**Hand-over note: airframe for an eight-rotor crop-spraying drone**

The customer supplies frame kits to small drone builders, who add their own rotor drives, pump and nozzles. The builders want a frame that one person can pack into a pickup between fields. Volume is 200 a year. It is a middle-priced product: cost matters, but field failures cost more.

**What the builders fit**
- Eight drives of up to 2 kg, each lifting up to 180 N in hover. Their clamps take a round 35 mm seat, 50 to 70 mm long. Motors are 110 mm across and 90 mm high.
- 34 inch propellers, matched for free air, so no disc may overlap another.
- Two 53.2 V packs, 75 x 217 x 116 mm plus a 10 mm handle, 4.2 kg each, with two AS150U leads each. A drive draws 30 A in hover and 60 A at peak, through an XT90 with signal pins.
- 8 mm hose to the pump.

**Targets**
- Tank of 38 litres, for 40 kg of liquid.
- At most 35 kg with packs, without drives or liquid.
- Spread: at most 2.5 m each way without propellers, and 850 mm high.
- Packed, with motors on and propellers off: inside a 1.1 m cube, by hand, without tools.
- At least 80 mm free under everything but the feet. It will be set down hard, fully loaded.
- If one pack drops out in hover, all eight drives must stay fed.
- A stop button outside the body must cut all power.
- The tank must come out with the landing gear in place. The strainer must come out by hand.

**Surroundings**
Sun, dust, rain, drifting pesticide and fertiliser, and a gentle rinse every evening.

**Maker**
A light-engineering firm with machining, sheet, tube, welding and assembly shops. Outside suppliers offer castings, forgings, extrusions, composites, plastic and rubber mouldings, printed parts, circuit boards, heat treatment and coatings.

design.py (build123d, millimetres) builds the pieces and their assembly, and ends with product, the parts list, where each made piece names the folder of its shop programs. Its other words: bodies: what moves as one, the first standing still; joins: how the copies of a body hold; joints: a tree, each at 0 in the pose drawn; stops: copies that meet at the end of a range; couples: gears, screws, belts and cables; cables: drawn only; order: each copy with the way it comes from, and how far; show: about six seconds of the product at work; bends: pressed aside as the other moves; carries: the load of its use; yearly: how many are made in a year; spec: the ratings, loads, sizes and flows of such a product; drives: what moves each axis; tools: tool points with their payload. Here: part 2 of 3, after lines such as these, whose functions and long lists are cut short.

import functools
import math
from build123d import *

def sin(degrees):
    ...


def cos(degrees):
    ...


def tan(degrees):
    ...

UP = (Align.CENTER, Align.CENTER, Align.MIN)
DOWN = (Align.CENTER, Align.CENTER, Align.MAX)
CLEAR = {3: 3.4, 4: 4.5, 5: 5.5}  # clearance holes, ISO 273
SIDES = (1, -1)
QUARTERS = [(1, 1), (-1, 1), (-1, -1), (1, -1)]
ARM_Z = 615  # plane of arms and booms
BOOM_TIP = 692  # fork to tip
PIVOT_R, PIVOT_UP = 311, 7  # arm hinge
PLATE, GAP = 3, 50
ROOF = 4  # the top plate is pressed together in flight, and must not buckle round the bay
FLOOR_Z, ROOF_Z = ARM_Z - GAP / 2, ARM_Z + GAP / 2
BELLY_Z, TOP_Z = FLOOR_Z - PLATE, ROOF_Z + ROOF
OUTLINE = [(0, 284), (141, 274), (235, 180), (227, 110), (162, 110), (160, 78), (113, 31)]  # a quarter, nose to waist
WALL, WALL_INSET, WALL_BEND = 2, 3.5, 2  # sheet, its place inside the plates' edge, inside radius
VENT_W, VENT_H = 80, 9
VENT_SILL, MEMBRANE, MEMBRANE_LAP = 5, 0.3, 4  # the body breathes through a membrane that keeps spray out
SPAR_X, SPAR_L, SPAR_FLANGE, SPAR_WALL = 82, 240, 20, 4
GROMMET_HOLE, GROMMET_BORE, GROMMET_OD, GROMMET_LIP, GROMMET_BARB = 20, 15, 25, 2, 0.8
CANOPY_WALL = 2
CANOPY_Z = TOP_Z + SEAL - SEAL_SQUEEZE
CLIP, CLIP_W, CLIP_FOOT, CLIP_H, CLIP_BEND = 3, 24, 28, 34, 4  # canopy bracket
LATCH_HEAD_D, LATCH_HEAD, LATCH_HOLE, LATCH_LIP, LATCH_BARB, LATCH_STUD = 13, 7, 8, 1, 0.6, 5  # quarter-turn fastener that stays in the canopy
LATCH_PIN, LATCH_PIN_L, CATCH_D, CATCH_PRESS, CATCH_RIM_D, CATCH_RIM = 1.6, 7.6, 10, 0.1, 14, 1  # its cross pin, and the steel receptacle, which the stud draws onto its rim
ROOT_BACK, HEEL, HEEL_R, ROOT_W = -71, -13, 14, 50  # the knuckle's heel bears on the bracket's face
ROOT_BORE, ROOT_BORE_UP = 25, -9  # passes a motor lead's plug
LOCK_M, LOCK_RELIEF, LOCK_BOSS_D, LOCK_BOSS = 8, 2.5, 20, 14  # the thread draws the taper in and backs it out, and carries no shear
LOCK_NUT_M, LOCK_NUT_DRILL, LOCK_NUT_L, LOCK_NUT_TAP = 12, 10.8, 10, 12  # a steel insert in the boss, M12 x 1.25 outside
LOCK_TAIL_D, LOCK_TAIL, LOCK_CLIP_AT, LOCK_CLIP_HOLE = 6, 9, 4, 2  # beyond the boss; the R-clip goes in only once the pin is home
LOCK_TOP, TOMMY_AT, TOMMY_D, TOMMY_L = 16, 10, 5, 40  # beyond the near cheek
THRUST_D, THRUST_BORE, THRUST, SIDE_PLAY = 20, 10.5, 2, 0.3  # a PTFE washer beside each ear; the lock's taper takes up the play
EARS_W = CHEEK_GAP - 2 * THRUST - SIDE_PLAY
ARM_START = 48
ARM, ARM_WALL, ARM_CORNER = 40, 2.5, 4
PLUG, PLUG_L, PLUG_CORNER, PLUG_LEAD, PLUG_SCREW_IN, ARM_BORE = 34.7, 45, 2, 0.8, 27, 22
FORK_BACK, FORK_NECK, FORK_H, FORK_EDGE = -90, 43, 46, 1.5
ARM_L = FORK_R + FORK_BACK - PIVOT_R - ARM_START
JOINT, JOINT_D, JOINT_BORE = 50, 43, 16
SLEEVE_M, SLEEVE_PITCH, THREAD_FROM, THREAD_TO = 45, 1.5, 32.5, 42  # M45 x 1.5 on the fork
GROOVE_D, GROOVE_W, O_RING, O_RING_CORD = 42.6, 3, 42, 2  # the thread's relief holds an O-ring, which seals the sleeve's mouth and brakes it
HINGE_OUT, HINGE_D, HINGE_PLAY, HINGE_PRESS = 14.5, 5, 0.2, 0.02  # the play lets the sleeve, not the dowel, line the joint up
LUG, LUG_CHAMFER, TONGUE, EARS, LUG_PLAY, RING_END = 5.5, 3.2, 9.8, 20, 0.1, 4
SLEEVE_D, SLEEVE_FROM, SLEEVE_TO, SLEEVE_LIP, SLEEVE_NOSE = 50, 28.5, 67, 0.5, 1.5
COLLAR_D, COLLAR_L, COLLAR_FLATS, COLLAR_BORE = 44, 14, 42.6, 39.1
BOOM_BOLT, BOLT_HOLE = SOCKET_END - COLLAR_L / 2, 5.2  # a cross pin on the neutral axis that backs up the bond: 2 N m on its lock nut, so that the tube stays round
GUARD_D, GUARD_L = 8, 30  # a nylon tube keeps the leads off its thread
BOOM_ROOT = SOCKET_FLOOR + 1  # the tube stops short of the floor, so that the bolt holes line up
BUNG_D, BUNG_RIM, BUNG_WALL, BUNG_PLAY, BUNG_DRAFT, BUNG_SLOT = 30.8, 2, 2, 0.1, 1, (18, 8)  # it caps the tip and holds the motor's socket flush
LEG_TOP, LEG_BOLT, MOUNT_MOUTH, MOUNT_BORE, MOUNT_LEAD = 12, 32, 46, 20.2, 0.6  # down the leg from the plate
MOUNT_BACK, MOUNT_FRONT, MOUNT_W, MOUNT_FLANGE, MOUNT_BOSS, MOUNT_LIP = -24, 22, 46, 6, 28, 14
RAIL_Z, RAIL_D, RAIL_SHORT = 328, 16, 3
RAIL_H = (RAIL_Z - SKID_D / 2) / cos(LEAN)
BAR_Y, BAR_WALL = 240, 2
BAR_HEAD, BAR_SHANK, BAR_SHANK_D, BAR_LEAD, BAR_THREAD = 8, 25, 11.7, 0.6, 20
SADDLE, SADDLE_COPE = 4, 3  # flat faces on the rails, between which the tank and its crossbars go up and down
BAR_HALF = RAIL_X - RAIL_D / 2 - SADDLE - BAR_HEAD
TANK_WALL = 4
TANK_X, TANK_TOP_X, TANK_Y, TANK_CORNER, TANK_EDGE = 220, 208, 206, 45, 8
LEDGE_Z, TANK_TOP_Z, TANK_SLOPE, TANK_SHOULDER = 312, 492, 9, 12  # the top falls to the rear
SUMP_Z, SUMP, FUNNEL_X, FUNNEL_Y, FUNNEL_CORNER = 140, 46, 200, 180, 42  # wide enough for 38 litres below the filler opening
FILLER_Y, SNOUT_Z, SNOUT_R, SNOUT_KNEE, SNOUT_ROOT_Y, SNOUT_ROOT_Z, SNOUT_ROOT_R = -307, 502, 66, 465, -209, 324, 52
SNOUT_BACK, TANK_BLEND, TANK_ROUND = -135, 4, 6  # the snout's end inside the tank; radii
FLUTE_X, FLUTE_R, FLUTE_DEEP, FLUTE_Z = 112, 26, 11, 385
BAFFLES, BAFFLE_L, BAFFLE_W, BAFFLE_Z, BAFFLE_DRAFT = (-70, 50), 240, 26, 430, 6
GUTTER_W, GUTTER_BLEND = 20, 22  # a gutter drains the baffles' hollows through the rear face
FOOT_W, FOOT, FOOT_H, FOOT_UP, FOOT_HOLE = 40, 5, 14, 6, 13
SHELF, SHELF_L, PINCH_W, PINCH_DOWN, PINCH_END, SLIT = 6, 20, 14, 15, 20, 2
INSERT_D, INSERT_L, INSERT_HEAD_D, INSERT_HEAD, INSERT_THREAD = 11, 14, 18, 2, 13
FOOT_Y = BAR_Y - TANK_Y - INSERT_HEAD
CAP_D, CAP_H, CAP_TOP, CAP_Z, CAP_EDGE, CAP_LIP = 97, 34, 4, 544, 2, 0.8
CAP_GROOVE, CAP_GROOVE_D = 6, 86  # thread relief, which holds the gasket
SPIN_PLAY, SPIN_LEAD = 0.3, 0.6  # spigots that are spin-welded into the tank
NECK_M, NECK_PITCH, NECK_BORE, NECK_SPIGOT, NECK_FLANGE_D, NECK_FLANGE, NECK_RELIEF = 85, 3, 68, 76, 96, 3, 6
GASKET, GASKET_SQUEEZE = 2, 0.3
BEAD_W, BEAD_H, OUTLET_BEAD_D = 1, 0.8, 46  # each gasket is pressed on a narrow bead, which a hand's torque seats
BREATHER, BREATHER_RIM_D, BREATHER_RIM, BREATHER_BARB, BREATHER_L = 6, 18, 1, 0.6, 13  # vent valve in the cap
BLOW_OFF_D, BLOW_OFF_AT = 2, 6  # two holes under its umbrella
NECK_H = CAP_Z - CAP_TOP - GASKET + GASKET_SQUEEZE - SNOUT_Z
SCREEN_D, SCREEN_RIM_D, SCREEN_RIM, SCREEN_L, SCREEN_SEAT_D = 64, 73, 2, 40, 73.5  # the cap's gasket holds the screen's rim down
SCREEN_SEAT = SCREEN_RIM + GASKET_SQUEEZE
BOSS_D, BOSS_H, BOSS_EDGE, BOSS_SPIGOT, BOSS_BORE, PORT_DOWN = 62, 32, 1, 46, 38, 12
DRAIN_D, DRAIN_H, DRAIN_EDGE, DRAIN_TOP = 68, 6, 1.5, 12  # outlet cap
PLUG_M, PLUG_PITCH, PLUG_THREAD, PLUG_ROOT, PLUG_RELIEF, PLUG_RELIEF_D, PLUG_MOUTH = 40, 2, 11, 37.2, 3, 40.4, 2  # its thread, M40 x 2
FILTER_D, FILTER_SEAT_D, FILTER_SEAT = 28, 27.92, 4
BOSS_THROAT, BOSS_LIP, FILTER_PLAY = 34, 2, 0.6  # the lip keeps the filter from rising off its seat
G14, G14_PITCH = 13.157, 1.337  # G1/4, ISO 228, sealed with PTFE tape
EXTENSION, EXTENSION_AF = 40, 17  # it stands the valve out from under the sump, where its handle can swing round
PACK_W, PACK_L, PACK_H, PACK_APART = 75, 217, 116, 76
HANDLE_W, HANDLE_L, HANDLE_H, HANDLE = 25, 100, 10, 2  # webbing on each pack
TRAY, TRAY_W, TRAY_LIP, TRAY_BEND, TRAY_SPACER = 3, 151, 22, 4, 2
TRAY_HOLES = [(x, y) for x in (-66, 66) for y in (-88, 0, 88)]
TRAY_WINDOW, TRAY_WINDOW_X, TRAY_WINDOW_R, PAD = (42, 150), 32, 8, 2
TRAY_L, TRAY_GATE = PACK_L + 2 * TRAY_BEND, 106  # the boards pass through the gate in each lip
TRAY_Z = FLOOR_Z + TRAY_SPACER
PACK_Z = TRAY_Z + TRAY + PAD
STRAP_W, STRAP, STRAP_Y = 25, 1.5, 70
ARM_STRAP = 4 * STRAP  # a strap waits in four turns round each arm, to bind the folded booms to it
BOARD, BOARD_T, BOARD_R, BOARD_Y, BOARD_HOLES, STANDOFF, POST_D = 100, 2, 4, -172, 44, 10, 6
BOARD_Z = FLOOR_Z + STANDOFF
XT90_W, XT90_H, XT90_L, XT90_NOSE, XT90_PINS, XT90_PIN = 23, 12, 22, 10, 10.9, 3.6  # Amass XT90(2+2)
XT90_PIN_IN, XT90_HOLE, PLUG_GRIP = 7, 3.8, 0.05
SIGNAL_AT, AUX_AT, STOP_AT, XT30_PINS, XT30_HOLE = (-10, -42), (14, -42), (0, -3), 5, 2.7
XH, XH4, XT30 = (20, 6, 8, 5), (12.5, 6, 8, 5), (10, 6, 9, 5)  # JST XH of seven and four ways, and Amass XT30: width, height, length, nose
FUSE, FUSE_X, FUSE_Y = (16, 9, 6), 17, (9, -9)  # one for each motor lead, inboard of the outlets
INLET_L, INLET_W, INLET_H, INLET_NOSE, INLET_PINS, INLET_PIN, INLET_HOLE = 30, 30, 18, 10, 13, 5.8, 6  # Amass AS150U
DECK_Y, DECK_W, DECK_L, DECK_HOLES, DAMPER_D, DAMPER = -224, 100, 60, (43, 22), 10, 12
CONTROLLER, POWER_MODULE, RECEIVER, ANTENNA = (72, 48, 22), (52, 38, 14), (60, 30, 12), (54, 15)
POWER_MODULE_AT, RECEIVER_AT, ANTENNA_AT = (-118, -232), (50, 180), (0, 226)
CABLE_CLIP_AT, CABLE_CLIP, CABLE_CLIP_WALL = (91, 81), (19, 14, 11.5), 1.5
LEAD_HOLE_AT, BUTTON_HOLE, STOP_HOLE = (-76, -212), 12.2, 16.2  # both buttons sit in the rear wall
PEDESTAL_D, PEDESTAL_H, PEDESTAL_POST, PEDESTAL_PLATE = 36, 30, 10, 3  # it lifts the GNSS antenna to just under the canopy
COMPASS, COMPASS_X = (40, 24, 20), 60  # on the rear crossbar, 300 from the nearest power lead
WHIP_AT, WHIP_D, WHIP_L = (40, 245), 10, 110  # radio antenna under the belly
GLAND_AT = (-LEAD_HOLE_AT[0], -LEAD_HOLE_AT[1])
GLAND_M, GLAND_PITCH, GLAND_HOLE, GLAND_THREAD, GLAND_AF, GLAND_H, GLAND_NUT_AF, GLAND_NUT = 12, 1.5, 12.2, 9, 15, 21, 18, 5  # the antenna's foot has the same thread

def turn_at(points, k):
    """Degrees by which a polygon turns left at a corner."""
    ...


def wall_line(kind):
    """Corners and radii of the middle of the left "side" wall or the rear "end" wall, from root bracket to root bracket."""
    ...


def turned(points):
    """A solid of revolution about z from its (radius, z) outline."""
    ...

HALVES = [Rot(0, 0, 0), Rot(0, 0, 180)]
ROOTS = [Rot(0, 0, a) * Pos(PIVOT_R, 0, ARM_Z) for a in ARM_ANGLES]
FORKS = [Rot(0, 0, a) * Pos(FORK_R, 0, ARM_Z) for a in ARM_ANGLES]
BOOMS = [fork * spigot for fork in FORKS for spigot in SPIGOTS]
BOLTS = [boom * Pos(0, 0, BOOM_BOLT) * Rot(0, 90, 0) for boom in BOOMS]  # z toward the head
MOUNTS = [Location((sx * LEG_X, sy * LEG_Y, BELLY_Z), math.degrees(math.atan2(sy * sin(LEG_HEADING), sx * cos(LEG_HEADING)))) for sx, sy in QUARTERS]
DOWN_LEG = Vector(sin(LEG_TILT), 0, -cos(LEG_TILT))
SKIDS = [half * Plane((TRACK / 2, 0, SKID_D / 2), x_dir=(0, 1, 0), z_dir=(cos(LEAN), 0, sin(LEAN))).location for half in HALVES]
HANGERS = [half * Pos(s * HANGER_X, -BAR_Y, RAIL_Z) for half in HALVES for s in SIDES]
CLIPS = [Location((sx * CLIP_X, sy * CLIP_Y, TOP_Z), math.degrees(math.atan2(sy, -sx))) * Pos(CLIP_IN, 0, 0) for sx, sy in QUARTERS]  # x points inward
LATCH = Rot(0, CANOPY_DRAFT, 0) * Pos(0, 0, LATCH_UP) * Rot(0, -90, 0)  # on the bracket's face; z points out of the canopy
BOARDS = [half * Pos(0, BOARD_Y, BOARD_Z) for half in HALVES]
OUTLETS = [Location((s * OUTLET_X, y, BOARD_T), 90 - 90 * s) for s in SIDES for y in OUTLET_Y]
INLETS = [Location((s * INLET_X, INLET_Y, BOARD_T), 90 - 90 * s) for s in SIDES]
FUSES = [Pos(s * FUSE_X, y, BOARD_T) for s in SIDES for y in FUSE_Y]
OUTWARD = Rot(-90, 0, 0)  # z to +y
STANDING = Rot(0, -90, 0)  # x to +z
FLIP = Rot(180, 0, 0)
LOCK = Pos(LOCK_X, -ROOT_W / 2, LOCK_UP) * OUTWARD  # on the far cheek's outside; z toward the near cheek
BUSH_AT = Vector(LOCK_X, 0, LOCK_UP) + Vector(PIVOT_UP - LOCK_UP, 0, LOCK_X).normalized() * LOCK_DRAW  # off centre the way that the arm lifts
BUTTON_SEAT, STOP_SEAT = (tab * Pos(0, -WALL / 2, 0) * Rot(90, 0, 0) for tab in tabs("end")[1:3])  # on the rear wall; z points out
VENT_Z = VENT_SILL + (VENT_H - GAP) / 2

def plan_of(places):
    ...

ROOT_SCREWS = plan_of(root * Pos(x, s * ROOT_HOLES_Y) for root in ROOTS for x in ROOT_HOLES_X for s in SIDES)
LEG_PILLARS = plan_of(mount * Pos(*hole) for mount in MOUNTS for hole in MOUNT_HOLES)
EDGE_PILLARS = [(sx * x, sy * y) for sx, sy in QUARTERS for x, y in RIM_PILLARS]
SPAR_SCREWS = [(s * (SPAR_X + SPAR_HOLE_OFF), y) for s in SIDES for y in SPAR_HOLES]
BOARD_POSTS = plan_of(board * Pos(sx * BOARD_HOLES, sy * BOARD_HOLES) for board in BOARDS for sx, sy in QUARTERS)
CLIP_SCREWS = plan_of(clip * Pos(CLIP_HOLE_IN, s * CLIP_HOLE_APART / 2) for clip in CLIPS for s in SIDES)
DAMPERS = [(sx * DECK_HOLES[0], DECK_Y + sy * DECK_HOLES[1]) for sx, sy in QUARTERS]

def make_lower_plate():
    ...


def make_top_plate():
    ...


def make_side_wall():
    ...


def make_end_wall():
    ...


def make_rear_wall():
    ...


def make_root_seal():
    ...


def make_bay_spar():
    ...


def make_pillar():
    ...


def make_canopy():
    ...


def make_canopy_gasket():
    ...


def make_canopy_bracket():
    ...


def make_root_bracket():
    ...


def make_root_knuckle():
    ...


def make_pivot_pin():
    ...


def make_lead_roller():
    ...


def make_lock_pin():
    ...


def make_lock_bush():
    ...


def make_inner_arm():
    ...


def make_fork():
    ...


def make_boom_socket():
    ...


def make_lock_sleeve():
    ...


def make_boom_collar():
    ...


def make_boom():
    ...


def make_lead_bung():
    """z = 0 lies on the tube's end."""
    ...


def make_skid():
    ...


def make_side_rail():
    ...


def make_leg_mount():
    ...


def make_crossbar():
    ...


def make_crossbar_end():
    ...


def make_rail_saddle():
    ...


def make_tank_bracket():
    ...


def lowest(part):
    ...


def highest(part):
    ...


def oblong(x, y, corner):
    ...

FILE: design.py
@functools.cache
def tank_body(wall):
    """The tank as a solid, less a wall."""
    edge, head = TANK_EDGE - wall, TANK_TOP_Z + 50
    with BuildPart() as box:
        lean = (TANK_X - TANK_TOP_X) / (TANK_TOP_Z - TANK_SHOULDER - LEDGE_Z)
        loft([Pos(0, 0, z) * oblong(TANK_X - lean * (z - LEDGE_Z) - wall, TANK_Y - wall, TANK_CORNER - wall) for z in (LEDGE_Z + wall, head)], ruled=True)
        split(bisect_by=Plane((0, 0, TANK_TOP_Z), z_dir=(0, sin(TANK_SLOPE), cos(TANK_SLOPE))).offset(-wall), keep=Keep.BOTTOM)
        chamfer(highest(box), TANK_SHOULDER - 2 * wall * tan(45 / 2) / math.sqrt(2))
        fillet(box.edges().filter_by(lambda e: abs((e % 0.5).Z) < 1.5 * sin(TANK_SLOPE)), edge)
    with BuildPart() as funnel:
        rows, rise = [], LEDGE_Z - SUMP_Z
        for z in (SUMP_Z + wall, LEDGE_Z + TANK_EDGE):
            x, y = (SUMP + (far - SUMP) * (z - SUMP_Z) / rise - wall * math.hypot(far - SUMP, rise) / rise for far in (FUNNEL_X, FUNNEL_Y))
            rows.append(Pos(0, 0, z) * oblong(x, y, FUNNEL_CORNER - 0.8 * wall))
        loft(rows, ruled=True)
        fillet(lowest(funnel), edge)
    with BuildPart() as snout:
        front, rows = FILLER_Y - SNOUT_R, []
        under = math.degrees(math.atan2(SNOUT_KNEE - SNOUT_ROOT_Z, SNOUT_ROOT_Y - front))
        knee = SNOUT_KNEE + wall * tan((90 - under) / 2)
        for z, y, r in ((SNOUT_ROOT_Z, SNOUT_ROOT_Y + 4 + wall / sin(under), SNOUT_ROOT_R - wall), (knee, front + wall, SNOUT_R - wall), (SNOUT_Z - wall, front + wall, SNOUT_R - wall)):
            corners = [(-r, y + r, z), (-r, SNOUT_BACK, z), (r, SNOUT_BACK, z), (r, y + r, z)]
            rows.append(Face(Wire([Edge.make_three_point_arc(corners[3], (0, y, z), corners[0]), *Wire.make_polygon(corners, close=False).edges()])))
        loft(rows, ruled=True)
        fillet([e for e in highest(snout) if e.center().Y < -TANK_Y], edge)
    with BuildPart() as flute:
        add(Solid.make_sphere(FLUTE_R + wall, angle2=0))
        Cylinder(FLUTE_R + wall, head - FLUTE_Z, align=UP)
    with BuildPart() as baffle:
        with BuildSketch(Plane.XY.offset(BAFFLE_Z - wall)):
            with Locations(*[(0, y) for y in BAFFLES]):
                SlotOverall(BAFFLE_L + 2 * wall, BAFFLE_W + 2 * wall)
            with Locations((0, BAFFLES[0])):
                Rectangle(GUTTER_W + 2 * wall, 2 * TANK_Y, align=(Align.CENTER, Align.MIN))
            fillet([v for v in vertices() if abs(v.X) < GUTTER_W and v.Y < TANK_Y], GUTTER_BLEND - wall)
        extrude(amount=head - BAFFLE_Z, taper=-BAFFLE_DRAFT)
        fillet(lowest(baffle), TANK_EDGE + wall)
    with BuildPart() as tank:
        add(box.part)
        for room in (snout, funnel):
            add(room.part)
            fillet(tank.edges(Select.NEW), TANK_BLEND + wall)
        with Locations(*[(sx * FLUTE_X, sy * (TANK_Y + FLUTE_R - FLUTE_DEEP), FLUTE_Z) for sx, sy in QUARTERS]):
            add(flute.part, mode=Mode.SUBTRACT)
        fillet(tank.edges(Select.NEW), TANK_ROUND - wall)
        add(baffle.part, mode=Mode.SUBTRACT)
        fillet(tank.edges(Select.NEW), TANK_ROUND - wall)
    return tank.part


INSERTS = [hanger * Pos(s * FOOT_HOLE, FOOT_Y + INSERT_HEAD, FOOT_UP) * Rot(90, 0, 0) for hanger in HANGERS for s in SIDES]  # z points out of the tank


def make_tank():
    with BuildPart() as tank:
        add(tank_body(0))
        add(tank_body(TANK_WALL), mode=Mode.SUBTRACT)
        for place, d in (((0, FILLER_Y, SNOUT_Z), NECK_SPIGOT), ((0, 0, SUMP_Z), BOSS_SPIGOT)):
            with Locations(place):
                Cylinder(d / 2, 3 * TANK_WALL, mode=Mode.SUBTRACT)
        with Locations(*INSERTS):
            Cylinder(INSERT_D / 2, 3 * TANK_WALL, mode=Mode.SUBTRACT)
    return tank.part


def neck_outline():
    """Outside, from the bead's crest down; z = 0 lies on the tank."""
    m, root, spigot = NECK_M / 2, NECK_M / 2 - 0.7 * NECK_PITCH, (NECK_SPIGOT - SPIN_PLAY) / 2
    crest, land = SCREEN_SEAT_D / 2 + BEAD_H + BEAD_W, NECK_H - BEAD_H
    return [(crest, NECK_H), (crest + BEAD_H, land), (root, land), (m, land - (m - root)), (m, NECK_FLANGE + NECK_RELIEF), (root, NECK_FLANGE + NECK_RELIEF), (root, NECK_FLANGE),
            (NECK_FLANGE_D / 2, NECK_FLANGE), (NECK_FLANGE_D / 2, 0), (spigot, 0), (spigot, SPIN_LEAD - TANK_WALL), (spigot - SPIN_LEAD, -TANK_WALL)]


def make_filler_neck():
    seat = SCREEN_SEAT_D / 2
    return turned([*neck_outline(), (NECK_BORE / 2, -TANK_WALL), (NECK_BORE / 2, NECK_H - SCREEN_SEAT), (seat, NECK_H - SCREEN_SEAT), (seat, NECK_H - BEAD_H), (seat + BEAD_H, NECK_H)])


def make_filler_cap():
    r, m, roof = CAP_D / 2, NECK_M / 2, -CAP_TOP
    with BuildPart() as cap:
        add(turned([(BREATHER / 2, 0), (r - CAP_EDGE, 0), (r, -CAP_EDGE), (r, CAP_LIP - CAP_H), (r - CAP_LIP, -CAP_H), (m, -CAP_H), (m, roof - CAP_GROOVE),
                    (CAP_GROOVE_D / 2, roof - CAP_GROOVE), (CAP_GROOVE_D / 2, roof), (BREATHER / 2, roof)]))
        with GridLocations(2 * BLOW_OFF_AT, 0, 2, 1):
            Hole(BLOW_OFF_D / 2)
    return cap.part


def ring(outer, inner, thickness):
    with BuildPart() as flat:
        with BuildSketch():
            Circle(outer / 2)
            Circle(inner / 2, mode=Mode.SUBTRACT)
        extrude(amount=thickness)
    return flat.part


def make_cap_gasket():
    return ring(CAP_GROOVE_D, SCREEN_RIM_D - 2, GASKET)


def make_outlet_boss():
    with BuildPart() as boss:
        spigot, r, m, relief, end = (BOSS_SPIGOT - SPIN_PLAY) / 2, BOSS_D / 2, PLUG_M / 2, PLUG_RELIEF_D / 2, PLUG_THREAD - BOSS_H
        bead, land = OUTLET_BEAD_D / 2, BEAD_H - BOSS_H
        add(turned([(BOSS_BORE / 2, TANK_WALL - BOSS_LIP), (BOSS_THROAT / 2, TANK_WALL - BOSS_LIP), (BOSS_THROAT / 2, TANK_WALL), (spigot - SPIN_LEAD, TANK_WALL),
                    (spigot, TANK_WALL - SPIN_LEAD), (spigot, 0), (r, 0), (r, land + BOSS_EDGE), (r - BOSS_EDGE, land),
                    (bead + BEAD_W + BEAD_H, land), (bead + BEAD_W, -BOSS_H), (bead, -BOSS_H), (bead - BEAD_H, land),
                    (relief, land), (relief, PLUG_MOUTH - BOSS_H), (m, PLUG_MOUTH - BOSS_H), (m, end), (relief, end), (relief, end + PLUG_RELIEF), (BOSS_BORE / 2, end + PLUG_RELIEF)]))
        with Locations(Pos(0, 0, -PORT_DOWN) * OUTWARD):
            Cylinder(G14 / 2, BOSS_D, align=UP, mode=Mode.SUBTRACT)  # G1/4
    return boss.part


def make_outlet_cap():
    r, m, root, seat, top = DRAIN_D / 2, PLUG_M / 2, PLUG_ROOT / 2, FILTER_SEAT_D / 2, DRAIN_TOP
    return turned([(0, -DRAIN_H), (r - DRAIN_EDGE, -DRAIN_H), (r, DRAIN_EDGE - DRAIN_H), (r, 0), (root, 0), (root, PLUG_RELIEF), (m, PLUG_RELIEF), (m, top - (m - root)), (root, top),
                   (seat, top), (seat, top - FILTER_SEAT), (0, top - FILTER_SEAT)])  # the rim is knurled


def make_outlet_gasket():
    return ring(BOSS_D - 6, PLUG_M + 0.5, GASKET)


DRAIN_Z = SUMP_Z - BOSS_H - GASKET + GASKET_SQUEEZE
FILTER_Z = DRAIN_Z + DRAIN_TOP - FILTER_SEAT


# ================================================================ battery tray, deck, boards
def make_battery_tray():
    with BuildPart() as tray:
        with BuildSketch(Plane.YZ):
            with Locations((0, TRAY_LIP)):
                RectangleRounded(TRAY_L + 2 * TRAY, 2 * TRAY_LIP, TRAY_BEND + TRAY)
                RectangleRounded(TRAY_L, 2 * (TRAY_LIP - TRAY), TRAY_BEND, mode=Mode.SUBTRACT)
            Rectangle(2 * TRAY_L, TRAY_LIP, align=(Align.CENTER, Align.MIN), mode=Mode.INTERSECT)
        extrude(amount=TRAY_W / 2, both=True)
        with BuildSketch():
            with Locations(*[(s * TRAY_WINDOW_X, 0) for s in SIDES]):
                RectangleRounded(*TRAY_WINDOW, TRAY_WINDOW_R)
            with Locations(*[(0, s * (PACK_L + TRAY_LIP) / 2) for s in SIDES]):
                Rectangle(TRAY_GATE, TRAY_LIP)
            with Locations(*TRAY_HOLES):
                Circle(3 / 2)  # M3
        extrude(amount=TRAY_LIP, mode=Mode.SUBTRACT)
    return tray.part


def make_battery_pad():
    with BuildPart() as pad:
        with BuildSketch():
            Rectangle(TRAY_W, PACK_L)
            with Locations(*[(s * TRAY_WINDOW_X, 0) for s in SIDES]):
                RectangleRounded(*TRAY_WINDOW, TRAY_WINDOW_R, mode=Mode.SUBTRACT)
        extrude(amount=PAD)
    return pad.part


def make_controller_deck():
    with BuildPart() as deck:
        with BuildSketch():
            RectangleRounded(DECK_W, DECK_L, 7)
            with GridLocations(2 * DECK_HOLES[0], 2 * DECK_HOLES[1], 2, 2):
                Circle(CLEAR[3] / 2, mode=Mode.SUBTRACT)
        extrude(amount=PLATE)
    return deck.part


def make_power_board():
    with BuildPart() as board:
        with BuildSketch():
            RectangleRounded(BOARD, BOARD, BOARD_R)
            with GridLocations(2 * BOARD_HOLES, 2 * BOARD_HOLES, 2, 2):
                Circle(3.2 / 2, mode=Mode.SUBTRACT)
            with Locations(*plan_of(INLETS)), GridLocations(0, INLET_PINS, 1, 2):
                Circle(INLET_HOLE / 2, mode=Mode.SUBTRACT)
            with Locations(*plan_of(outlet * Pos(XT90_PIN_IN, s * XT90_PINS / 2) for outlet in OUTLETS for s in SIDES)):
                Circle(XT90_HOLE / 2, mode=Mode.SUBTRACT)
            with Locations(AUX_AT), GridLocations(XT30_PINS, 0, 2, 1):
                Circle(XT30_HOLE / 2, mode=Mode.SUBTRACT)
        extrude(amount=BOARD_T)
    return board.part


# ================================================================ bought parts
def screw(d, length, head_d, head_h, key, domed):
    with BuildPart() as part:
        Cylinder(d / 2, length, align=DOWN)
        chamfer(lowest(part), 0.12 * d)
        with BuildSketch(Plane.XZ):
            with BuildLine():
                if domed:
                    Polyline((0.38 * d, head_h), (0, head_h), (0, 0), (head_d / 2, 0), (head_d / 2, 0.15 * head_h))
                    RadiusArc((head_d / 2, 0.15 * head_h), (0.38 * d, head_h), -1.05 * d)
                else:
                    Polyline((0, 0), (head_d / 2, 0), (head_d / 2, 0.9 * head_h), (0.45 * head_d, head_h), (0, head_h), close=True)
            make_face()
        revolve(axis=Axis.Z)
        with BuildSketch(Plane.XY.offset(head_h)):
            RegularPolygon(key / 2, 6, major_radius=False)
        extrude(amount=-0.55 * head_h, mode=Mode.SUBTRACT)
    return part.part


@functools.cache
def make_button_screw(d, length):  # ISO 7380
    return screw(d, length, 1.9 * d, 0.55 * d, {3: 2, 4: 2.5, 5: 3}[d], True)


def make_cap_screw(length):  # ISO 4762 M4
    return screw(4, length, 7, 4, 3, False)


def make_lock_nut(d):  # ISO 10511
    flats, metal, high = {4: (7, 3.2, 5), 5: (8, 4.7, 6.2)}[d]
    with BuildPart() as nut:
        with BuildSketch():
            RegularPolygon(flats / 2, 6, major_radius=False)
        extrude(amount=metal)
        Cylinder(0.47 * flats, high, align=UP)
        chamfer(highest(nut), 0.5)
        Hole(d / 2)
    return nut.part


def make_canopy_latch():  # its sleeve snaps into the canopy; a quarter turn frees the stud, and its spring draws it in flush
    with BuildPart() as latch:
        with Locations((0, 0, LATCH_LIP + CANOPY_WALL)):
            Cylinder(LATCH_HEAD_D / 2, LATCH_HEAD, align=UP)
            Cylinder(LATCH_HOLE / 2, CANOPY_WALL, align=DOWN)
        Cone(LATCH_HOLE / 2 - LATCH_BARB / 2, LATCH_HOLE / 2 + LATCH_BARB, LATCH_LIP, align=UP)
        Cylinder(LATCH_STUD / 2, CLIP + CATCH_RIM + 2 * LATCH_PIN, align=DOWN)
        chamfer(highest(latch) + lowest(latch), 0.6)
        with Locations(Pos(0, 0, -CLIP - CATCH_RIM - LATCH_PIN / 2) * OUTWARD):
            Cylinder(LATCH_PIN / 2, LATCH_PIN_L)
    return latch.part


def make_latch_receptacle():  # the cam and the notch in which the cross pin rests are left out
    with BuildPart() as catch:
        Cylinder((CATCH_D + CATCH_PRESS) / 2, CLIP, align=DOWN)
        with Locations((0, 0, -CLIP)):
            Cylinder(CATCH_RIM_D / 2, CATCH_RIM, align=DOWN)
        Hole(LATCH_STUD / 2 + 0.1)
        Box(LATCH_PIN_L + 0.6, LATCH_PIN + 0.4, 3 * CLIP, mode=Mode.SUBTRACT)
    return catch.part


def make_vent_membrane():
    points, radii = wall_line("end")
    centre, inside = points[2].Y - radii[2] / cos(turn_at(points, 2) / 2), radii[2] - WALL / 2
    with BuildPart() as membrane:
        with BuildSketch():
            with Locations((0, centre)):
                Circle(inside)
                Circle(inside - MEMBRANE, mode=Mode.SUBTRACT)
            Rectangle(VENT_W + 2 * MEMBRANE_LAP, OUTLINE[0][1], align=(Align.CENTER, Align.MIN), mode=Mode.INTERSECT)
        extrude(amount=VENT_H / 2 + MEMBRANE_LAP, both=True)
    return membrane.part


def make_lock_insert():
    return ring(LOCK_NUT_M, LOCK_M, LOCK_NUT_L)


def make_lock_handle():  # ISO 8750
    with BuildPart() as pin:
        Cylinder((TOMMY_D + PLUG_GRIP) / 2, TOMMY_L)
        chamfer(pin.edges().filter_by(GeomType.CIRCLE), 0.5)
    return pin.part


R_CLIP_D, R_CLIP_L = 1.6, 36  # DIN 11024


def make_lock_clip():
    grip, loop, bend, y = (LOCK_TAIL_D + R_CLIP_D) / 2 + 0.05, 2.4 * R_CLIP_D, 2 * R_CLIP_D, 3.2 * R_CLIP_D
    x = math.sqrt((grip + bend) ** 2 - y ** 2)  # the bends before and behind the pin have their centres at (-x, y) and (x, y)
    back = -x - math.sqrt((bend + loop) ** 2 - (y - loop) ** 2)
    f, g, tip = loop / (loop + bend), grip / (grip + bend), R_CLIP_L + back - loop - R_CLIP_D / 2
    with BuildPart() as clip:
        with BuildLine() as wire:
            Line((tip, 0), (back, 0))
            arc = TangentArc((back, 0), (back + f * (-x - back), loop + f * (y - loop)), tangent=(-1, 0))
            for end in ((-g * x, g * y), (g * x, g * y), (x + 0.77 * bend, y - 0.64 * bend)):
                arc = TangentArc(arc @ 1, end, tangent=arc % 1)
        with BuildSketch(Plane((tip, 0, 0), z_dir=(-1, 0, 0))):
            Circle(R_CLIP_D / 2)
        sweep(path=wire.line)
    return clip.part


def make_sleeve_o_ring():
    with BuildPart() as o_ring:
        Torus((O_RING + O_RING_CORD) / 2, O_RING_CORD / 2)
    return o_ring.part


def make_bolt_guard():
    return ring(GUARD_D, BOLT_HOLE, GUARD_L)


def make_pivot_washer():  # ISO 7093 M5
    return ring(15, 5.3, 1)


def make_thrust_washer():
    return ring(THRUST_D, THRUST_BORE, THRUST)


def make_tray_spacer():
    return ring(POST_D, 3.2, TRAY_SPACER)


def make_board_standoff():  # M3
    return ring(POST_D, 3, STANDOFF)


def make_hinge_dowel():  # ISO 8734
    with BuildPart() as pin:
        Cylinder(HINGE_D / 2, EARS, align=UP)
        chamfer(pin.edges().filter_by(GeomType.CIRCLE), 0.5)
    return pin.part


def make_grommet():  # pushed in from above: its lower lip is a cone
    with BuildPart() as grommet:
        Cylinder(GROMMET_OD / 2, GROMMET_LIP, align=UP)
        fillet(highest(grommet), 0.4 * GROMMET_LIP)
        Cylinder(GROMMET_HOLE / 2, ROOF, align=DOWN)
        with Locations((0, 0, -ROOF)):
            Cone(GROMMET_HOLE / 2 - 1, GROMMET_HOLE / 2 + GROMMET_BARB, GROMMET_LIP, align=DOWN)
        Hole(GROMMET_BORE / 2)
    return grommet.part


def make_damper():
    with BuildPart() as damper:
        Cylinder(DAMPER_D / 2, DAMPER, align=UP)
        with Locations((0, 0, 0), (0, 0, DAMPER)):
            Cylinder(3 / 2, 10, mode=Mode.SUBTRACT)
    return damper.part


def make_tank_insert():
    with BuildPart() as insert:
        Cylinder((INSERT_D - SPIN_PLAY) / 2, INSERT_L, align=DOWN)
        chamfer(lowest(insert), SPIN_LEAD)
        Cylinder(INSERT_HEAD_D / 2, INSERT_HEAD, align=UP)
        with Locations((0, 0, INSERT_HEAD)):
            Cylinder(5 / 2, INSERT_THREAD, align=DOWN, mode=Mode.SUBTRACT)
    return insert.part


def make_vent_valve():  # its duckbill lets air in, its umbrella lets pressure out; pushed in from above
    with BuildPart() as valve:
        Cylinder(BREATHER_RIM_D / 2, BREATHER_RIM, align=UP)
        Cylinder(BREATHER / 2, CAP_TOP, align=DOWN)
        with Locations((0, 0, -CAP_TOP)):
            Cone(1, BREATHER / 2 + BREATHER_BARB, BREATHER_L - CAP_TOP, align=DOWN)
        with Locations((0, 0, BREATHER_RIM)):
            Hole(BREATHER / 4, BREATHER_L - CAP_TOP)
    return valve.part


def make_cable_clip():  # its bridge snaps open, which is left out
    width, length, height = CABLE_CLIP
    with BuildPart() as clip:
        with BuildSketch(Plane.XZ):
            with Locations((0, height / 2)):
                Rectangle(width, height)
                fillet(vertices().group_by(Axis.Y)[-1], 2 * CABLE_CLIP_WALL)
                RectangleRounded(width - 2 * CABLE_CLIP_WALL, height - 2 * CABLE_CLIP_WALL, CABLE_CLIP_WALL, mode=Mode.SUBTRACT)
        extrude(amount=length / 2, both=True)
    return clip.part


def make_filler_screen():
    with BuildPart() as screen:
        Cylinder(SCREEN_RIM_D / 2, SCREEN_RIM, align=UP)
        Cylinder(SCREEN_D / 2, SCREEN_L, align=DOWN)
        with Locations((0, 0, SCREEN_RIM)):
            Cylinder(SCREEN_D / 2 - 1.5, SCREEN_L, align=DOWN, mode=Mode.SUBTRACT)
        with Locations((0, 0, -SCREEN_L * 0.55)), PolarLocations(SCREEN_D / 2, 8):  # the mesh in these windows is left out
            Box(10, 18, SCREEN_L * 0.7, mode=Mode.SUBTRACT)
    return screen.part


def make_outlet_filter():
    high = SUMP_Z + TANK_WALL - BOSS_LIP - FILTER_PLAY - FILTER_Z
    with BuildPart() as filter_:
        Cylinder(FILTER_D / 2, high, align=UP)
        with Locations((0, 0, high)):
            Cylinder(BOSS_BORE / 2 - 0.2, 4, align=DOWN)
        Hole(FILTER_D / 2 - 1.5)
        with Locations((0, 0, high / 2)), PolarLocations(FILTER_D / 2, 4, 90):  # the mesh in these windows is left out
            Box(12, 14, high - 12, mode=Mode.SUBTRACT)
    return filter_.part


VALVE_L, VALVE_BORE, VALVE_THREAD, VALVE_AF, VALVE_BALL, VALVE_STEM, VALVE_H, VALVE_REACH = 42, 8, 9, 20, 11.2, 5, 27, 24
PORT = Pos(0, BOSS_D / 2, SUMP_Z - PORT_DOWN) * OUTWARD
VALVE = Plane((0, BOSS_D / 2 + EXTENSION + VALVE_L / 2 - VALVE_THREAD, SUMP_Z - PORT_DOWN), x_dir=(0, 1, 0), z_dir=(-1, 0, 0)).location


def make_valve_extension():
    with BuildPart() as extension:
        with BuildSketch():
            RegularPolygon(EXTENSION_AF / 2, 6, major_radius=False)
        extrude(amount=EXTENSION)
        Cylinder(G14 / 2, VALVE_THREAD, align=DOWN)
        Hole(VALVE_BORE / 2)
        with Locations((0, 0, EXTENSION)):
            Hole(G14 / 2, VALVE_THREAD + 2)
    return extension.part


def make_valve_body():
    with BuildPart() as body:
        with Locations(Rot(0, 90, 0)):
            Cylinder(G14 / 2, VALVE_L)
            Cylinder(VALVE_AF / 2 - 0.5, VALVE_L - 2 * VALVE_THREAD)
        for x, length in ((VALVE_L / 2, -VALVE_THREAD - 2), (VALVE_THREAD - VALVE_L / 2, 5)):
            with BuildSketch(Plane.YZ.offset(x)):
                RegularPolygon(VALVE_AF / 2, 6, major_radius=False)
            extrude(amount=length)
        Cylinder(VALVE_STEM / 2 + 2.5, 0.62 * VALVE_H, align=UP)
        with Locations(Pos(VALVE_L / 2, 0, 0) * Rot(0, 90, 0)):
            Hole(VALVE_BORE / 2)
            Cylinder(G14 / 2, VALVE_THREAD, align=DOWN, mode=Mode.SUBTRACT)
        Sphere(VALVE_BALL / 2 + 0.15, mode=Mode.SUBTRACT)
        Cylinder(VALVE_STEM / 2 + 0.1, VALVE_H, align=UP, mode=Mode.SUBTRACT)
    return body.part


def make_valve_handle():
    low = 0.62 * VALVE_H + 0.3
    with BuildPart() as handle:
        Sphere(VALVE_BALL / 2)
        Cylinder(VALVE_STEM / 2, low + 1, align=UP)
        with Locations(Rot(0, 90, 0)):
            Hole(VALVE_BORE / 2)
        with BuildSketch(Plane.XY.offset(low)):
            Circle(VALVE_STEM / 2 + 2.5)
            SlotOverall(VALVE_REACH, 5.5)
        extrude(amount=VALVE_H - low)
    return handle.part


def make_hose_fitting():  # push-in, G1/4 to 8 mm hose
    with BuildPart() as fitting:
        Cylinder(13.8 / 2, 21, align=UP)
        with BuildSketch():
            RegularPolygon(16 / 2, 6, major_radius=False)
        extrude(amount=5.5)
        Cylinder(G14 / 2, 7, align=DOWN)
        Hole(6 / 2)
        with Locations((0, 0, 21)):
            Hole(8.2 / 2, 18.5)
    return fitting.part


def case(length, width, height, corner=3):
    with BuildPart() as box:
        with BuildSketch():
            RectangleRounded(length, width, corner)
        extrude(amount=height)
        chamfer(highest(box), 1)
    return box.part


def make_flight_controller():
    with BuildPart() as controller:
        add(case(*CONTROLLER))
        with Locations(*[(s * CONTROLLER[0] / 2, 0, CONTROLLER[2] / 2) for s in SIDES]):  # rows of keyed sockets
            Box(4, CONTROLLER[1] - 12, 9, mode=Mode.SUBTRACT)
    return controller.part


def make_power_module():
    return case(*POWER_MODULE)


def make_motor_fuse():
    return case(*FUSE)


def make_radio_receiver():
    return case(*RECEIVER)


def make_gnss_antenna():
    with BuildPart() as antenna:
        Cylinder(ANTENNA[0] / 2, ANTENNA[1], align=UP)
        fillet(highest(antenna), 6)
    return antenna.part


def make_gnss_pedestal():
    with BuildPart() as pedestal:
        Cylinder(PEDESTAL_POST / 2, PEDESTAL_H, align=UP)
        with Locations((0, 0, 0), (0, 0, PEDESTAL_H - PEDESTAL_PLATE)):
            Cylinder(PEDESTAL_D / 2, PEDESTAL_PLATE, align=UP)
    return pedestal.part


def make_compass():
    with BuildPart() as compass:
        add(case(*COMPASS))
        with Locations(Rot(0, 90, 0)):  # saddle for the crossbar
            Hole(RAIL_D / 2 + 0.05)
    return compass.part


def bulkhead(height):
    """A threaded foot for a hole in the belly, with its hexagon and a dome."""
    with BuildPart() as foot:
        Cylinder(GLAND_M / 2, GLAND_THREAD, align=DOWN)
        Cylinder(GLAND_AF / 2 - 0.3, height, align=UP)
        fillet(highest(foot), 2)
        with BuildSketch():
            RegularPolygon(GLAND_AF / 2, 6, major_radius=False)
        extrude(amount=GLAND_NUT)
    return foot.part


def make_cable_gland():  # body, seal and dome nut are drawn as one
    with BuildPart() as gland:
        add(bulkhead(GLAND_H))
        Hole(5 / 2)
    return gland.part


def make_radio_antenna():
    with BuildPart() as whip:
        add(bulkhead(GLAND_H))
        Cylinder(WHIP_D / 2, WHIP_L, align=UP)
        fillet(highest(whip), 0.4 * WHIP_D)
    return whip.part


def make_bulkhead_nut():
    with BuildPart() as nut:
        with BuildSketch():
            RegularPolygon(GLAND_NUT_AF / 2, 6, major_radius=False)
            Circle(GLAND_M / 2, mode=Mode.SUBTRACT)
        extrude(amount=GLAND_NUT)
    return nut.part


def make_battery_pack():
    with BuildPart() as pack:
        with BuildSketch(Plane.XZ):
            RectangleRounded(PACK_W, PACK_H, 5, align=(Align.CENTER, Align.MIN))
        extrude(amount=PACK_L / 2, both=True)
        with BuildSketch(Plane.YZ):
            with Locations((0, PACK_H)):
                RectangleRounded(HANDLE_L, 2 * HANDLE_H, HANDLE_H - 1)
                RectangleRounded(HANDLE_L - 2 * HANDLE, 2 * (HANDLE_H - HANDLE), HANDLE_H - HANDLE - 1, mode=Mode.SUBTRACT)
        extrude(amount=HANDLE_W / 2, both=True)
    return pack.part


def make_battery_strap():
    with BuildPart() as strap:
        with BuildSketch(Plane.XZ):
            Rectangle(PACK_APART + PACK_W, TRAY + PAD + PACK_H, align=(Align.CENTER, Align.MIN))
            fillet(vertices().group_by(Axis.Y)[-1], 5)
            inside = faces()[0]
            offset(amount=STRAP)
            add(inside, mode=Mode.SUBTRACT)
        extrude(amount=STRAP_W / 2, both=True)
    return strap.part


def make_arm_strap():  # wound round the arm, as it is in flight
    with BuildPart() as strap:
        with BuildSketch(Plane.YZ):
            RectangleRounded(ARM + 2 * ARM_STRAP, ARM + 2 * ARM_STRAP, ARM_CORNER + ARM_STRAP)
            RectangleRounded(ARM, ARM, ARM_CORNER, mode=Mode.SUBTRACT)
        extrude(amount=STRAP_W / 2, both=True)
    return strap.part


def keyed(width, height):
    """The section of a plug's nose: two corners are cut, so that it goes in one way only."""
    with BuildSketch() as section:
        Rectangle(width, height)
        chamfer(section.vertices().group_by(Axis.X)[0], height / 4)
    return section.sketch


def housing(width, height, length, nose, male):
    """Half of a connector that lies along +x from x = 0, centred on its axis: the mouth or nose is at the far end."""
    with BuildPart() as half:
        with BuildSketch(Plane.YZ):
            RectangleRounded(width, height, height / 4)
        extrude(amount=length - nose * male)
        extrude(Plane.YZ.offset(length - nose) * keyed(width - 3 + PLUG_GRIP * male, height - 3 + PLUG_GRIP * male), nose, mode=Mode.ADD if male else Mode.SUBTRACT)
    return half.part


def make_motor_outlet():
    with BuildPart() as outlet:
        with Locations((0, 0, XT90_H / 2)):
            add(housing(XT90_W, XT90_H, XT90_L, XT90_NOSE, False))
        with Locations(*[(XT90_PIN_IN, s * XT90_PINS / 2, 1) for s in SIDES]):
            Cylinder(XT90_PIN / 2, BOARD_T + 2, align=DOWN)
    return outlet.part


def make_power_socket():
    with BuildPart() as socket:
        with Locations(STANDING):
            add(housing(INLET_W, INLET_H, INLET_L, INLET_NOSE, False))
        with GridLocations(0, INLET_PINS, 1, 2):
            Cylinder(INLET_PIN / 2, BOARD_T + 1, align=DOWN)
    return socket.part


def make_power_plug():
    return housing(INLET_W, INLET_H, INLET_L, INLET_NOSE, True)


def make_motor_socket():
    return housing(XT90_W, XT90_H, XT90_L, XT90_NOSE, False)


def make_motor_lead_plug():
    return housing(XT90_W, XT90_H, XT90_L, XT90_NOSE, True)


def make_signal_socket():
    return housing(*XH, False)


def make_signal_plug():
    return housing(*XH, True)


def make_stop_socket():
    return housing(*XH4, False)


def make_stop_plug():
    return housing(*XH4, True)


def make_auxiliary_socket():
    return housing(*XT30, False)


def make_auxiliary_plug():
    return housing(*XT30, True)


def make_safety_button():
    with BuildPart() as body:
        Cylinder(14 / 2, 1.5, align=UP)
        Cylinder(12 / 2, 12, align=DOWN)
        Cylinder(10 / 2, 18, align=DOWN)
        with Locations(*[(s * 2.5, 0, -18) for s in SIDES]):
            Box(0.5, 2.2, 5, align=DOWN)
        with Locations((0, 0, -2.6)):
            Cylinder(9.2 / 2, 9, align=UP, mode=Mode.SUBTRACT)
    return body.part


def make_safety_button_cap():
    with BuildPart() as cap:
        with Locations((0, 0, -1)):
            Cylinder(9 / 2, 2.8, align=UP)
    return cap.part


def make_safety_button_nut():
    with BuildPart() as nut:
        with BuildSketch(Plane.XY.offset(-WALL)):
            RegularPolygon(14 / 2, 6, major_radius=False)
            Circle(12 / 2, mode=Mode.SUBTRACT)
        extrude(amount=-3)
    return nut.part


STOP_D, STOP_THREAD, STOP_COLLAR_D, STOP_COLLAR, STOP_STEM, STOP_NUT = 16, 9.5, 20, 5, 13, 4  # 16 mm emergency stop
STOP_HEAD_D, STOP_HEAD, STOP_RISE, STOP_TRAVEL, STOP_DEEP, STOP_TAB, STOP_TABS = 30, 14, 27, 4, 28, 6, (8.8, 13.3)


def make_emergency_stop():
    with BuildPart() as body:
        Cylinder(STOP_COLLAR_D / 2, STOP_COLLAR, align=UP)
        fillet(highest(body), 1.2)
        Cylinder(STOP_D / 2, STOP_THREAD, align=DOWN)
        Cylinder(STOP_STEM / 2 + 0.15, STOP_COLLAR, align=UP, mode=Mode.SUBTRACT)
    return body.part

def make_emergency_stop_head():
    with BuildPart() as head:
        with Locations((0, 0, STOP_RISE)):
            Cylinder(STOP_HEAD_D / 2, STOP_HEAD, align=DOWN)
            fillet(highest(head), STOP_HEAD / 2)
            Cylinder(STOP_STEM / 2, STOP_RISE - STOP_TRAVEL, align=DOWN)
    return head.part


def make_emergency_stop_nut():
    with BuildPart() as nut:
        with BuildSketch(Plane.XY.offset(-WALL)):
            Circle(STOP_COLLAR_D / 2)
            Circle(STOP_D / 2, mode=Mode.SUBTRACT)
            with PolarLocations(STOP_COLLAR_D / 2, 12):
                Circle(1, mode=Mode.SUBTRACT)
        extrude(amount=-STOP_NUT)
    return nut.part


def make_emergency_stop_contacts():
    with BuildPart() as contacts:
        with BuildSketch(Plane.XY.offset(-STOP_THREAD)):
            RectangleRounded(STOP_COLLAR_D, STOP_COLLAR_D, 2)
        extrude(amount=STOP_THREAD - STOP_DEEP)
        with Locations((0, 0, -STOP_DEEP)), GridLocations(*STOP_TABS, 2, 2):
            Box(2.8, 0.5, STOP_TAB, align=DOWN)
    return contacts.part


# ================================================================ assembly
BUTTON, STOP = (Pos(0, 0, ARM_Z) * seat for seat in (BUTTON_SEAT, STOP_SEAT))
LOCKS = [root * LOCK for root in ROOTS]
LATCHES = [clip * LATCH for clip in CLIPS]
BAR_ENDS = [half * Pos(s * BAR_HALF, -BAR_Y, RAIL_Z) * Rot(0, 90 * s, 0) for half in HALVES for s in SIDES]  # z points to the rail
DECK_Z = TOP_Z + DAMPER
SIGNALS, AUXILIARIES, LOOPS = ([board * Pos(*place, BOARD_T) * Rot(0, 0, 90) * STANDING for board in BOARDS] for place in (SIGNAL_AT, AUX_AT, STOP_AT))
SOCKETS = [board * inlet for board in BOARDS for inlet in INLETS]  # front right, front left, rear left, rear right


def above(places, z):
    return [Pos(x, y, z) for x, y in places]


def below(places, z):
    return [Pos(x, y, z) * FLIP for x, y in places]


def both_faces(places):
    return below(places, BELLY_Z) + above(places, TOP_Z)


def mated(length, nose):
    """Where a plug lies in its socket's coordinates."""
    return Pos(2 * length - nose, 0, 0) * Rot(0, 180, 0)


def each(part, places):
    return [place * part for place in places]


if __name__ == "__main__":
    m3x6, m3x8, m5x8 = (make_button_screw(*size) for size in ((3, 6), (3, 8), (5, 8)))
    assembly = Compound(children=[
        Pos(0, 0, BELLY_Z) * make_lower_plate(),  # Lower plate-1
        Pos(0, 0, ROOF_Z) * make_top_plate(),  # Top plate-1
        *each(make_side_wall(), [half * Pos(0, 0, ARM_Z) for half in HALVES]),  # Side wall
        HALVES[1] * Pos(0, 0, ARM_Z) * make_end_wall(),  # End wall-1
        HALVES[1] * Pos(0, 0, ARM_Z + VENT_Z) * make_vent_membrane(),  # Vent membrane-1
        Pos(0, 0, ARM_Z) * make_rear_wall(),  # Rear wall-1
        *each(make_bay_spar(), [half * Pos(SPAR_X, 0, ARM_Z) for half in HALVES]),  # Bay spar
        *each(make_pillar(), above(EDGE_PILLARS + LEG_PILLARS, FLOOR_Z)),  # Pillar
        *each(make_button_screw(4, 8), both_faces(EDGE_PILLARS + SPAR_SCREWS) + above(LEG_PILLARS, TOP_Z)),  # Plate screw with thread lock
        *each(make_root_bracket(), ROOTS),  # Root bracket
        *each(make_root_seal(), [root * Plane((ROOT_BACK, 0, ROOT_BORE_UP), x_dir=(0, 1, 0), z_dir=(-1, 0, 0)).location for root in ROOTS]),  # Root seal
        *each(make_lock_insert(), [lock * Pos(0, 0, -LOCK_BOSS) for lock in LOCKS]),  # Lock insert
        *each(make_button_screw(5, 12), both_faces(ROOT_SCREWS)),  # Root screw with thread lock
        Pos(0, 0, CANOPY_Z) * make_canopy(),  # Canopy-1
        Pos(0, 0, TOP_Z) * make_canopy_gasket(),  # Canopy gasket-1
        *each(make_canopy_bracket(), CLIPS),  # Canopy bracket
        *each(m3x8, below(CLIP_SCREWS, ROOF_Z)),  # Bracket screw with thread lock
        *each(make_latch_receptacle(), LATCHES),  # Latch receptacle
        *each(make_canopy_latch(), LATCHES),  # Canopy latch
        *each(make_root_knuckle(), ROOTS),  # Root knuckle
        *each(make_lock_bush(), [root * Pos(BUSH_AT) * OUTWARD * Pos(0, 0, -EARS_W / 2) for root in ROOTS]),  # Lock bush
        *each(make_lead_roller(), [root * Pos(0, 0, PIVOT_UP) * OUTWARD for root in ROOTS]),  # Lead roller
        *each(make_pivot_pin(), [root * Pos(0, ROOT_W / 2, PIVOT_UP) * OUTWARD for root in ROOTS]),  # Pivot pin
        *each(make_pivot_washer(), [root * Pos(0, -ROOT_W / 2, PIVOT_UP) * OUTWARD * FLIP for root in ROOTS]),  # Pivot washer
        *each(m5x8, [root * Pos(0, -ROOT_W / 2 - 1, PIVOT_UP) * OUTWARD * FLIP for root in ROOTS]),  # Pivot screw with thread lock
        *each(make_thrust_washer(), [root * Pos(0, s * EARS_W / 2, PIVOT_UP) * Rot(-90 * s, 0, 0) for root in ROOTS for s in SIDES]),  # Thrust washer
        *each(make_lock_pin(), LOCKS),  # Lock pin
        *each(make_lock_handle(), [lock * Pos(0, 0, ROOT_W + TOMMY_AT) * Rot(0, 90, 0) for lock in LOCKS]),  # Lock handle
        *each(make_lock_clip(), [lock * Pos(0, 0, -LOCK_BOSS - LOCK_CLIP_AT) * Rot(0, 0, 180) for lock in LOCKS]),  # Lock clip
        *each(make_inner_arm(), [root * Pos(ARM_START, 0, 0) for root in ROOTS]),  # Inner arm
        *each(make_arm_strap(), [root * Pos(ARM_START + ARM_L / 2, 0, 0) for root in ROOTS]),  # Arm strap
        *each(m5x8, [root * Pos(ARM_START + PLUG_SCREW_IN, 0, -ARM / 2) * FLIP for root in ROOTS]),  # Knuckle screw with thread lock
        *each(make_fork(), FORKS),  # Fork
        *each(m5x8, [fork * Pos(FORK_BACK - PLUG_SCREW_IN, s * ARM / 2, 0) * Rot(-90 * s, 0, 0) for fork in FORKS for s in SIDES]),  # Fork screw with thread lock
        *each(make_hinge_dowel(), [boom * Pos(HINGE_OUT, -EARS / 2, JOINT) * OUTWARD for boom in BOOMS]),  # Hinge dowel
        *each(make_sleeve_o_ring(), [boom * Pos(0, 0, THREAD_FROM - GROOVE_W / 2) for boom in BOOMS]),  # Sleeve O-ring
        *each(make_boom_socket(), [boom * Pos(0, 0, JOINT) for boom in BOOMS]),  # Boom socket
        *each(make_lock_sleeve(), [boom * Pos(0, 0, SLEEVE_FROM) for boom in BOOMS]),  # Lock sleeve
        *each(make_boom_collar(), [boom * Pos(0, 0, BOOM_BOLT) * Rot(0, 0, 90) for boom in BOOMS]),  # Boom collar
        *each(make_boom(), [boom * Pos(0, 0, BOOM_ROOT) * Rot(0, 0, 90) for boom in BOOMS]),  # Boom
        *each(make_bolt_guard(), [bolt * Pos(0, 0, -GUARD_L / 2) for bolt in BOLTS]),  # Bolt guard
        *each(make_button_screw(5, 50), [bolt * Pos(0, 0, COLLAR_FLATS / 2) for bolt in BOLTS]),  # Boom bolt
        *each(make_lock_nut(5), [bolt * Pos(0, 0, -COLLAR_FLATS / 2) * FLIP for bolt in BOLTS]),  # Boom nut
        *each(make_lead_bung(), [boom * Pos(0, 0, BOOM_TIP - BUNG_RIM) for boom in BOOMS]),  # Lead bung
        *each(make_motor_socket(), [boom * Pos(0, 0, BOOM_TIP - XT90_L) * Rot(0, 0, 90) * STANDING for boom in BOOMS]),  # Motor socket
        *each(make_leg_mount(), MOUNTS),  # Leg mount
        *each(make_cap_screw(20), below(LEG_PILLARS, BELLY_Z - MOUNT_FLANGE)),  # Mount screw with thread lock
        *each(make_button_screw(4, 35), [mount * Pos(DOWN_LEG * LEG_BOLT) * OUTWARD * Pos(0, 0, MOUNT_BOSS / 2) for mount in MOUNTS]),  # Leg bolt
        *each(make_lock_nut(4), [mount * Pos(DOWN_LEG * LEG_BOLT) * OUTWARD * FLIP * Pos(0, 0, MOUNT_BOSS / 2) for mount in MOUNTS]),  # Leg nut
        *each(make_skid(), SKIDS),  # Skid
        *each(make_side_rail(), [skid * Pos(0, RAIL_H, 0) for skid in SKIDS]),  # Side rail
        *each(make_crossbar(), [half * Pos(0, -BAR_Y, RAIL_Z) for half in HALVES]),  # Crossbar
        *each(make_crossbar_end(), BAR_ENDS),  # Crossbar end
        *each(make_rail_saddle(), [end * Pos(0, 0, BAR_HEAD) for end in BAR_ENDS]),  # Rail saddle
        *each(make_button_screw(5, 35), [end * Pos(0, 0, BAR_HEAD + SADDLE + RAIL_D) for end in BAR_ENDS]),  # Crossbar screw with thread lock
        *each(make_tank_bracket(), HANGERS),  # Tank bracket
        *each(make_cap_screw(12), [hanger * Pos(0, -PINCH_W / 2, -PINCH_DOWN) * Rot(90, 0, 0) for hanger in HANGERS]),  # Pinch screw with thread lock
        *each(make_button_screw(5, 16), [insert * Pos(0, 0, INSERT_HEAD + FOOT) for insert in INSERTS]),  # Tank screw with thread lock
        *each(make_tank_insert(), INSERTS),  # Tank insert
        Pos(0, 0, 0) * make_tank(),  # Tank-1
        Pos(0, FILLER_Y, SNOUT_Z) * make_filler_neck(),  # Filler neck-1
        Pos(0, FILLER_Y, SNOUT_Z + NECK_H - SCREEN_SEAT) * make_filler_screen(),  # Filler screen-1
        Pos(0, FILLER_Y, CAP_Z - CAP_TOP - GASKET) * make_cap_gasket(),  # Cap gasket-1
        Pos(0, FILLER_Y, CAP_Z) * make_filler_cap(),  # Filler cap-1
        Pos(0, FILLER_Y, CAP_Z) * make_vent_valve(),  # Vent valve-1
        Pos(0, 0, SUMP_Z) * make_outlet_boss(),  # Outlet boss-1
        Pos(0, 0, FILTER_Z) * make_outlet_filter(),  # Outlet filter-1
        Pos(0, 0, DRAIN_Z) * make_outlet_gasket(),  # Outlet gasket-1
        Pos(0, 0, DRAIN_Z) * make_outlet_cap(),  # Outlet cap-1
        PORT * make_valve_extension(),  # Valve extension-1
        VALVE * make_valve_body(),  # Outlet valve-1
        VALVE * make_valve_handle(),  # Valve handle-1
        VALVE * Pos(VALVE_L / 2, 0, 0) * Rot(0, 90, 0) * make_hose_fitting(),  # Hose fitting-1
        *each(make_tray_spacer(), above(TRAY_HOLES, FLOOR_Z)),  # Tray spacer
        Pos(0, 0, TRAY_Z) * make_battery_tray(),  # Battery tray-1
        *each(m3x8, below(TRAY_HOLES, BELLY_Z)),  # Tray screw with thread lock
        Pos(0, 0, TRAY_Z + TRAY) * make_battery_pad(),  # Battery pad-1
        *each(make_battery_pack(), [half * Pos(PACK_APART / 2, 0, PACK_Z) for half in HALVES]),  # Battery pack
        *each(make_battery_strap(), [Pos(0, s * STRAP_Y, TRAY_Z) for s in SIDES]),  # Battery strap
        *each(make_power_socket(), SOCKETS),  # Power socket
        *each(make_power_plug(), [socket * STANDING * mated(INLET_L, INLET_NOSE) for socket in SOCKETS]),  # Battery plug
        *each(make_board_standoff(), above(BOARD_POSTS, FLOOR_Z)),  # Board standoff
        *each(make_power_board(), BOARDS),  # Power board
        *each(m3x6, below(BOARD_POSTS, BELLY_Z) + above(BOARD_POSTS, BOARD_Z + BOARD_T)),  # Board screw with thread lock
        *each(make_motor_outlet(), [board * outlet for board in BOARDS for outlet in OUTLETS]),  # Motor outlet
        *each(make_motor_fuse(), [board * fuse for board in BOARDS for fuse in FUSES]),  # Motor fuse
        *each(make_motor_lead_plug(), [board * outlet * Pos(0, 0, XT90_H / 2) * mated(XT90_L, XT90_NOSE) for board in BOARDS for outlet in OUTLETS]),  # Motor lead plug
        *each(make_signal_socket(), SIGNALS),  # Signal socket
        *each(make_signal_plug(), [place * mated(*XH[2:]) for place in SIGNALS]),  # Signal plug
        *each(make_auxiliary_socket(), AUXILIARIES),  # Auxiliary socket
        AUXILIARIES[0] * mated(*XT30[2:]) * make_auxiliary_plug(),  # Auxiliary plug-1
        *each(make_stop_socket(), LOOPS),  # Stop socket
        LOOPS[1] * mated(*XH4[2:]) * make_stop_plug(),  # Stop plug-1
        *each(make_grommet(), above([LEAD_HOLE_AT, GLAND_AT], TOP_Z)),  # Grommet
        *each(make_cable_clip(), above([(CABLE_CLIP_AT[0], s * CABLE_CLIP_AT[1]) for s in SIDES], TOP_Z)),  # Cable clip
        *each(make_damper(), above(DAMPERS, TOP_Z)),  # Deck damper
        Pos(0, DECK_Y, DECK_Z) * make_controller_deck(),  # Controller deck-1
        *each(m3x8, below(DAMPERS, ROOF_Z)),  # Damper screw with thread lock
        *each(m3x6, above(DAMPERS, DECK_Z + PLATE)),  # Deck screw with thread lock
        Pos(0, DECK_Y, DECK_Z + PLATE) * make_flight_controller(),  # Flight controller-1
        Pos(*POWER_MODULE_AT, TOP_Z) * make_power_module(),  # Power module-1
        Pos(*RECEIVER_AT, TOP_Z) * make_radio_receiver(),  # Radio receiver-1
        Pos(*ANTENNA_AT, TOP_Z) * make_gnss_pedestal(),  # GNSS pedestal-1
        Pos(*ANTENNA_AT, TOP_Z + PEDESTAL_H) * make_gnss_antenna(),  # GNSS antenna-1
        Pos(COMPASS_X, BAR_Y, RAIL_Z) * make_compass(),  # Compass-1
        Pos(*GLAND_AT, BELLY_Z) * FLIP * make_cable_gland(),  # Cable gland-1
        Pos(*WHIP_AT, BELLY_Z) * FLIP * make_radio_antenna(),  # Radio antenna-1
        *each(make_bulkhead_nut(), above([GLAND_AT, WHIP_AT], FLOOR_Z)),  # Bulkhead nut
        BUTTON * make_safety_button(),  # Safety button-1
        BUTTON * make_safety_button_cap(),  # Safety button cap-1
        BUTTON * make_safety_button_nut(),  # Safety button nut-1
        STOP * make_emergency_stop(),  # Emergency stop-1
        STOP * make_emergency_stop_head(),  # Emergency stop head-1
        STOP * make_emergency_stop_nut(),  # Emergency stop nut-1
        STOP * make_emergency_stop_contacts(),  # Emergency stop contacts-1
    ])


# ================================================================ product
def named(piece, *numbers):
    """Copies by number; a range counts for all its numbers."""
    return [f"{piece}-{k}" for n in numbers for k in (n if isinstance(n, range) else [n])]


def first(piece, count, start=1):
    return named(piece, range(start, start + count))


def at(place, x=0, y=0, z=0):
    return [round(v, 3) for v in (place * Pos(x, y, z)).position]


def way(place, x=0, y=0, z=0):
    return [round(v, 5) for v in (place * Pos(x, y, z)).position - place.position]


def thread(male, d, pitch, start, end):
    return {"male": male, "d": d, "pitch": pitch, "from": list(start), "to": list(end)}


def made(folder, material, finish, **more):
    return {"folder": folder, "material": material, "finish": finish, **more}


def bought(what, material, finish, grams, **more):
    return {"bought": what, "material": material, "finish": finish, "grams": grams, **more}


def standard(what):
    return {"bought": what, "material": "stainless steel 304", "finish": "blackened steel"}


AL6061, AL7075, AL5052, BLACK = "aluminium 6061-T6", "aluminium 7075-T6", "aluminium 5052-H32", "#1c1c1e anodised aluminium"
VALVE_NAME, BUTTON_NAME = "mini ball valve G1/4, male to female, T handle, 15 bar", "panel push button 12 mm, momentary, flush, 2 A"
STOP_NAME = "emergency stop button 16 mm, 30 mm head, twist release, 2 NC"
PIECES = {
    "Lower plate": made("lower_plate", AL6061, BLACK),
    "Top plate": made("top_plate", AL6061, BLACK),
    "Side wall": made("side_wall", AL5052, BLACK),
    "End wall": made("end_wall", AL5052, BLACK),
    "Rear wall": made("rear_wall", AL5052, BLACK),
    "Bay spar": made("bay_spar", AL6061, BLACK),
    "Pillar": made("pillar", AL6061, "#a0182a anodised aluminium"),
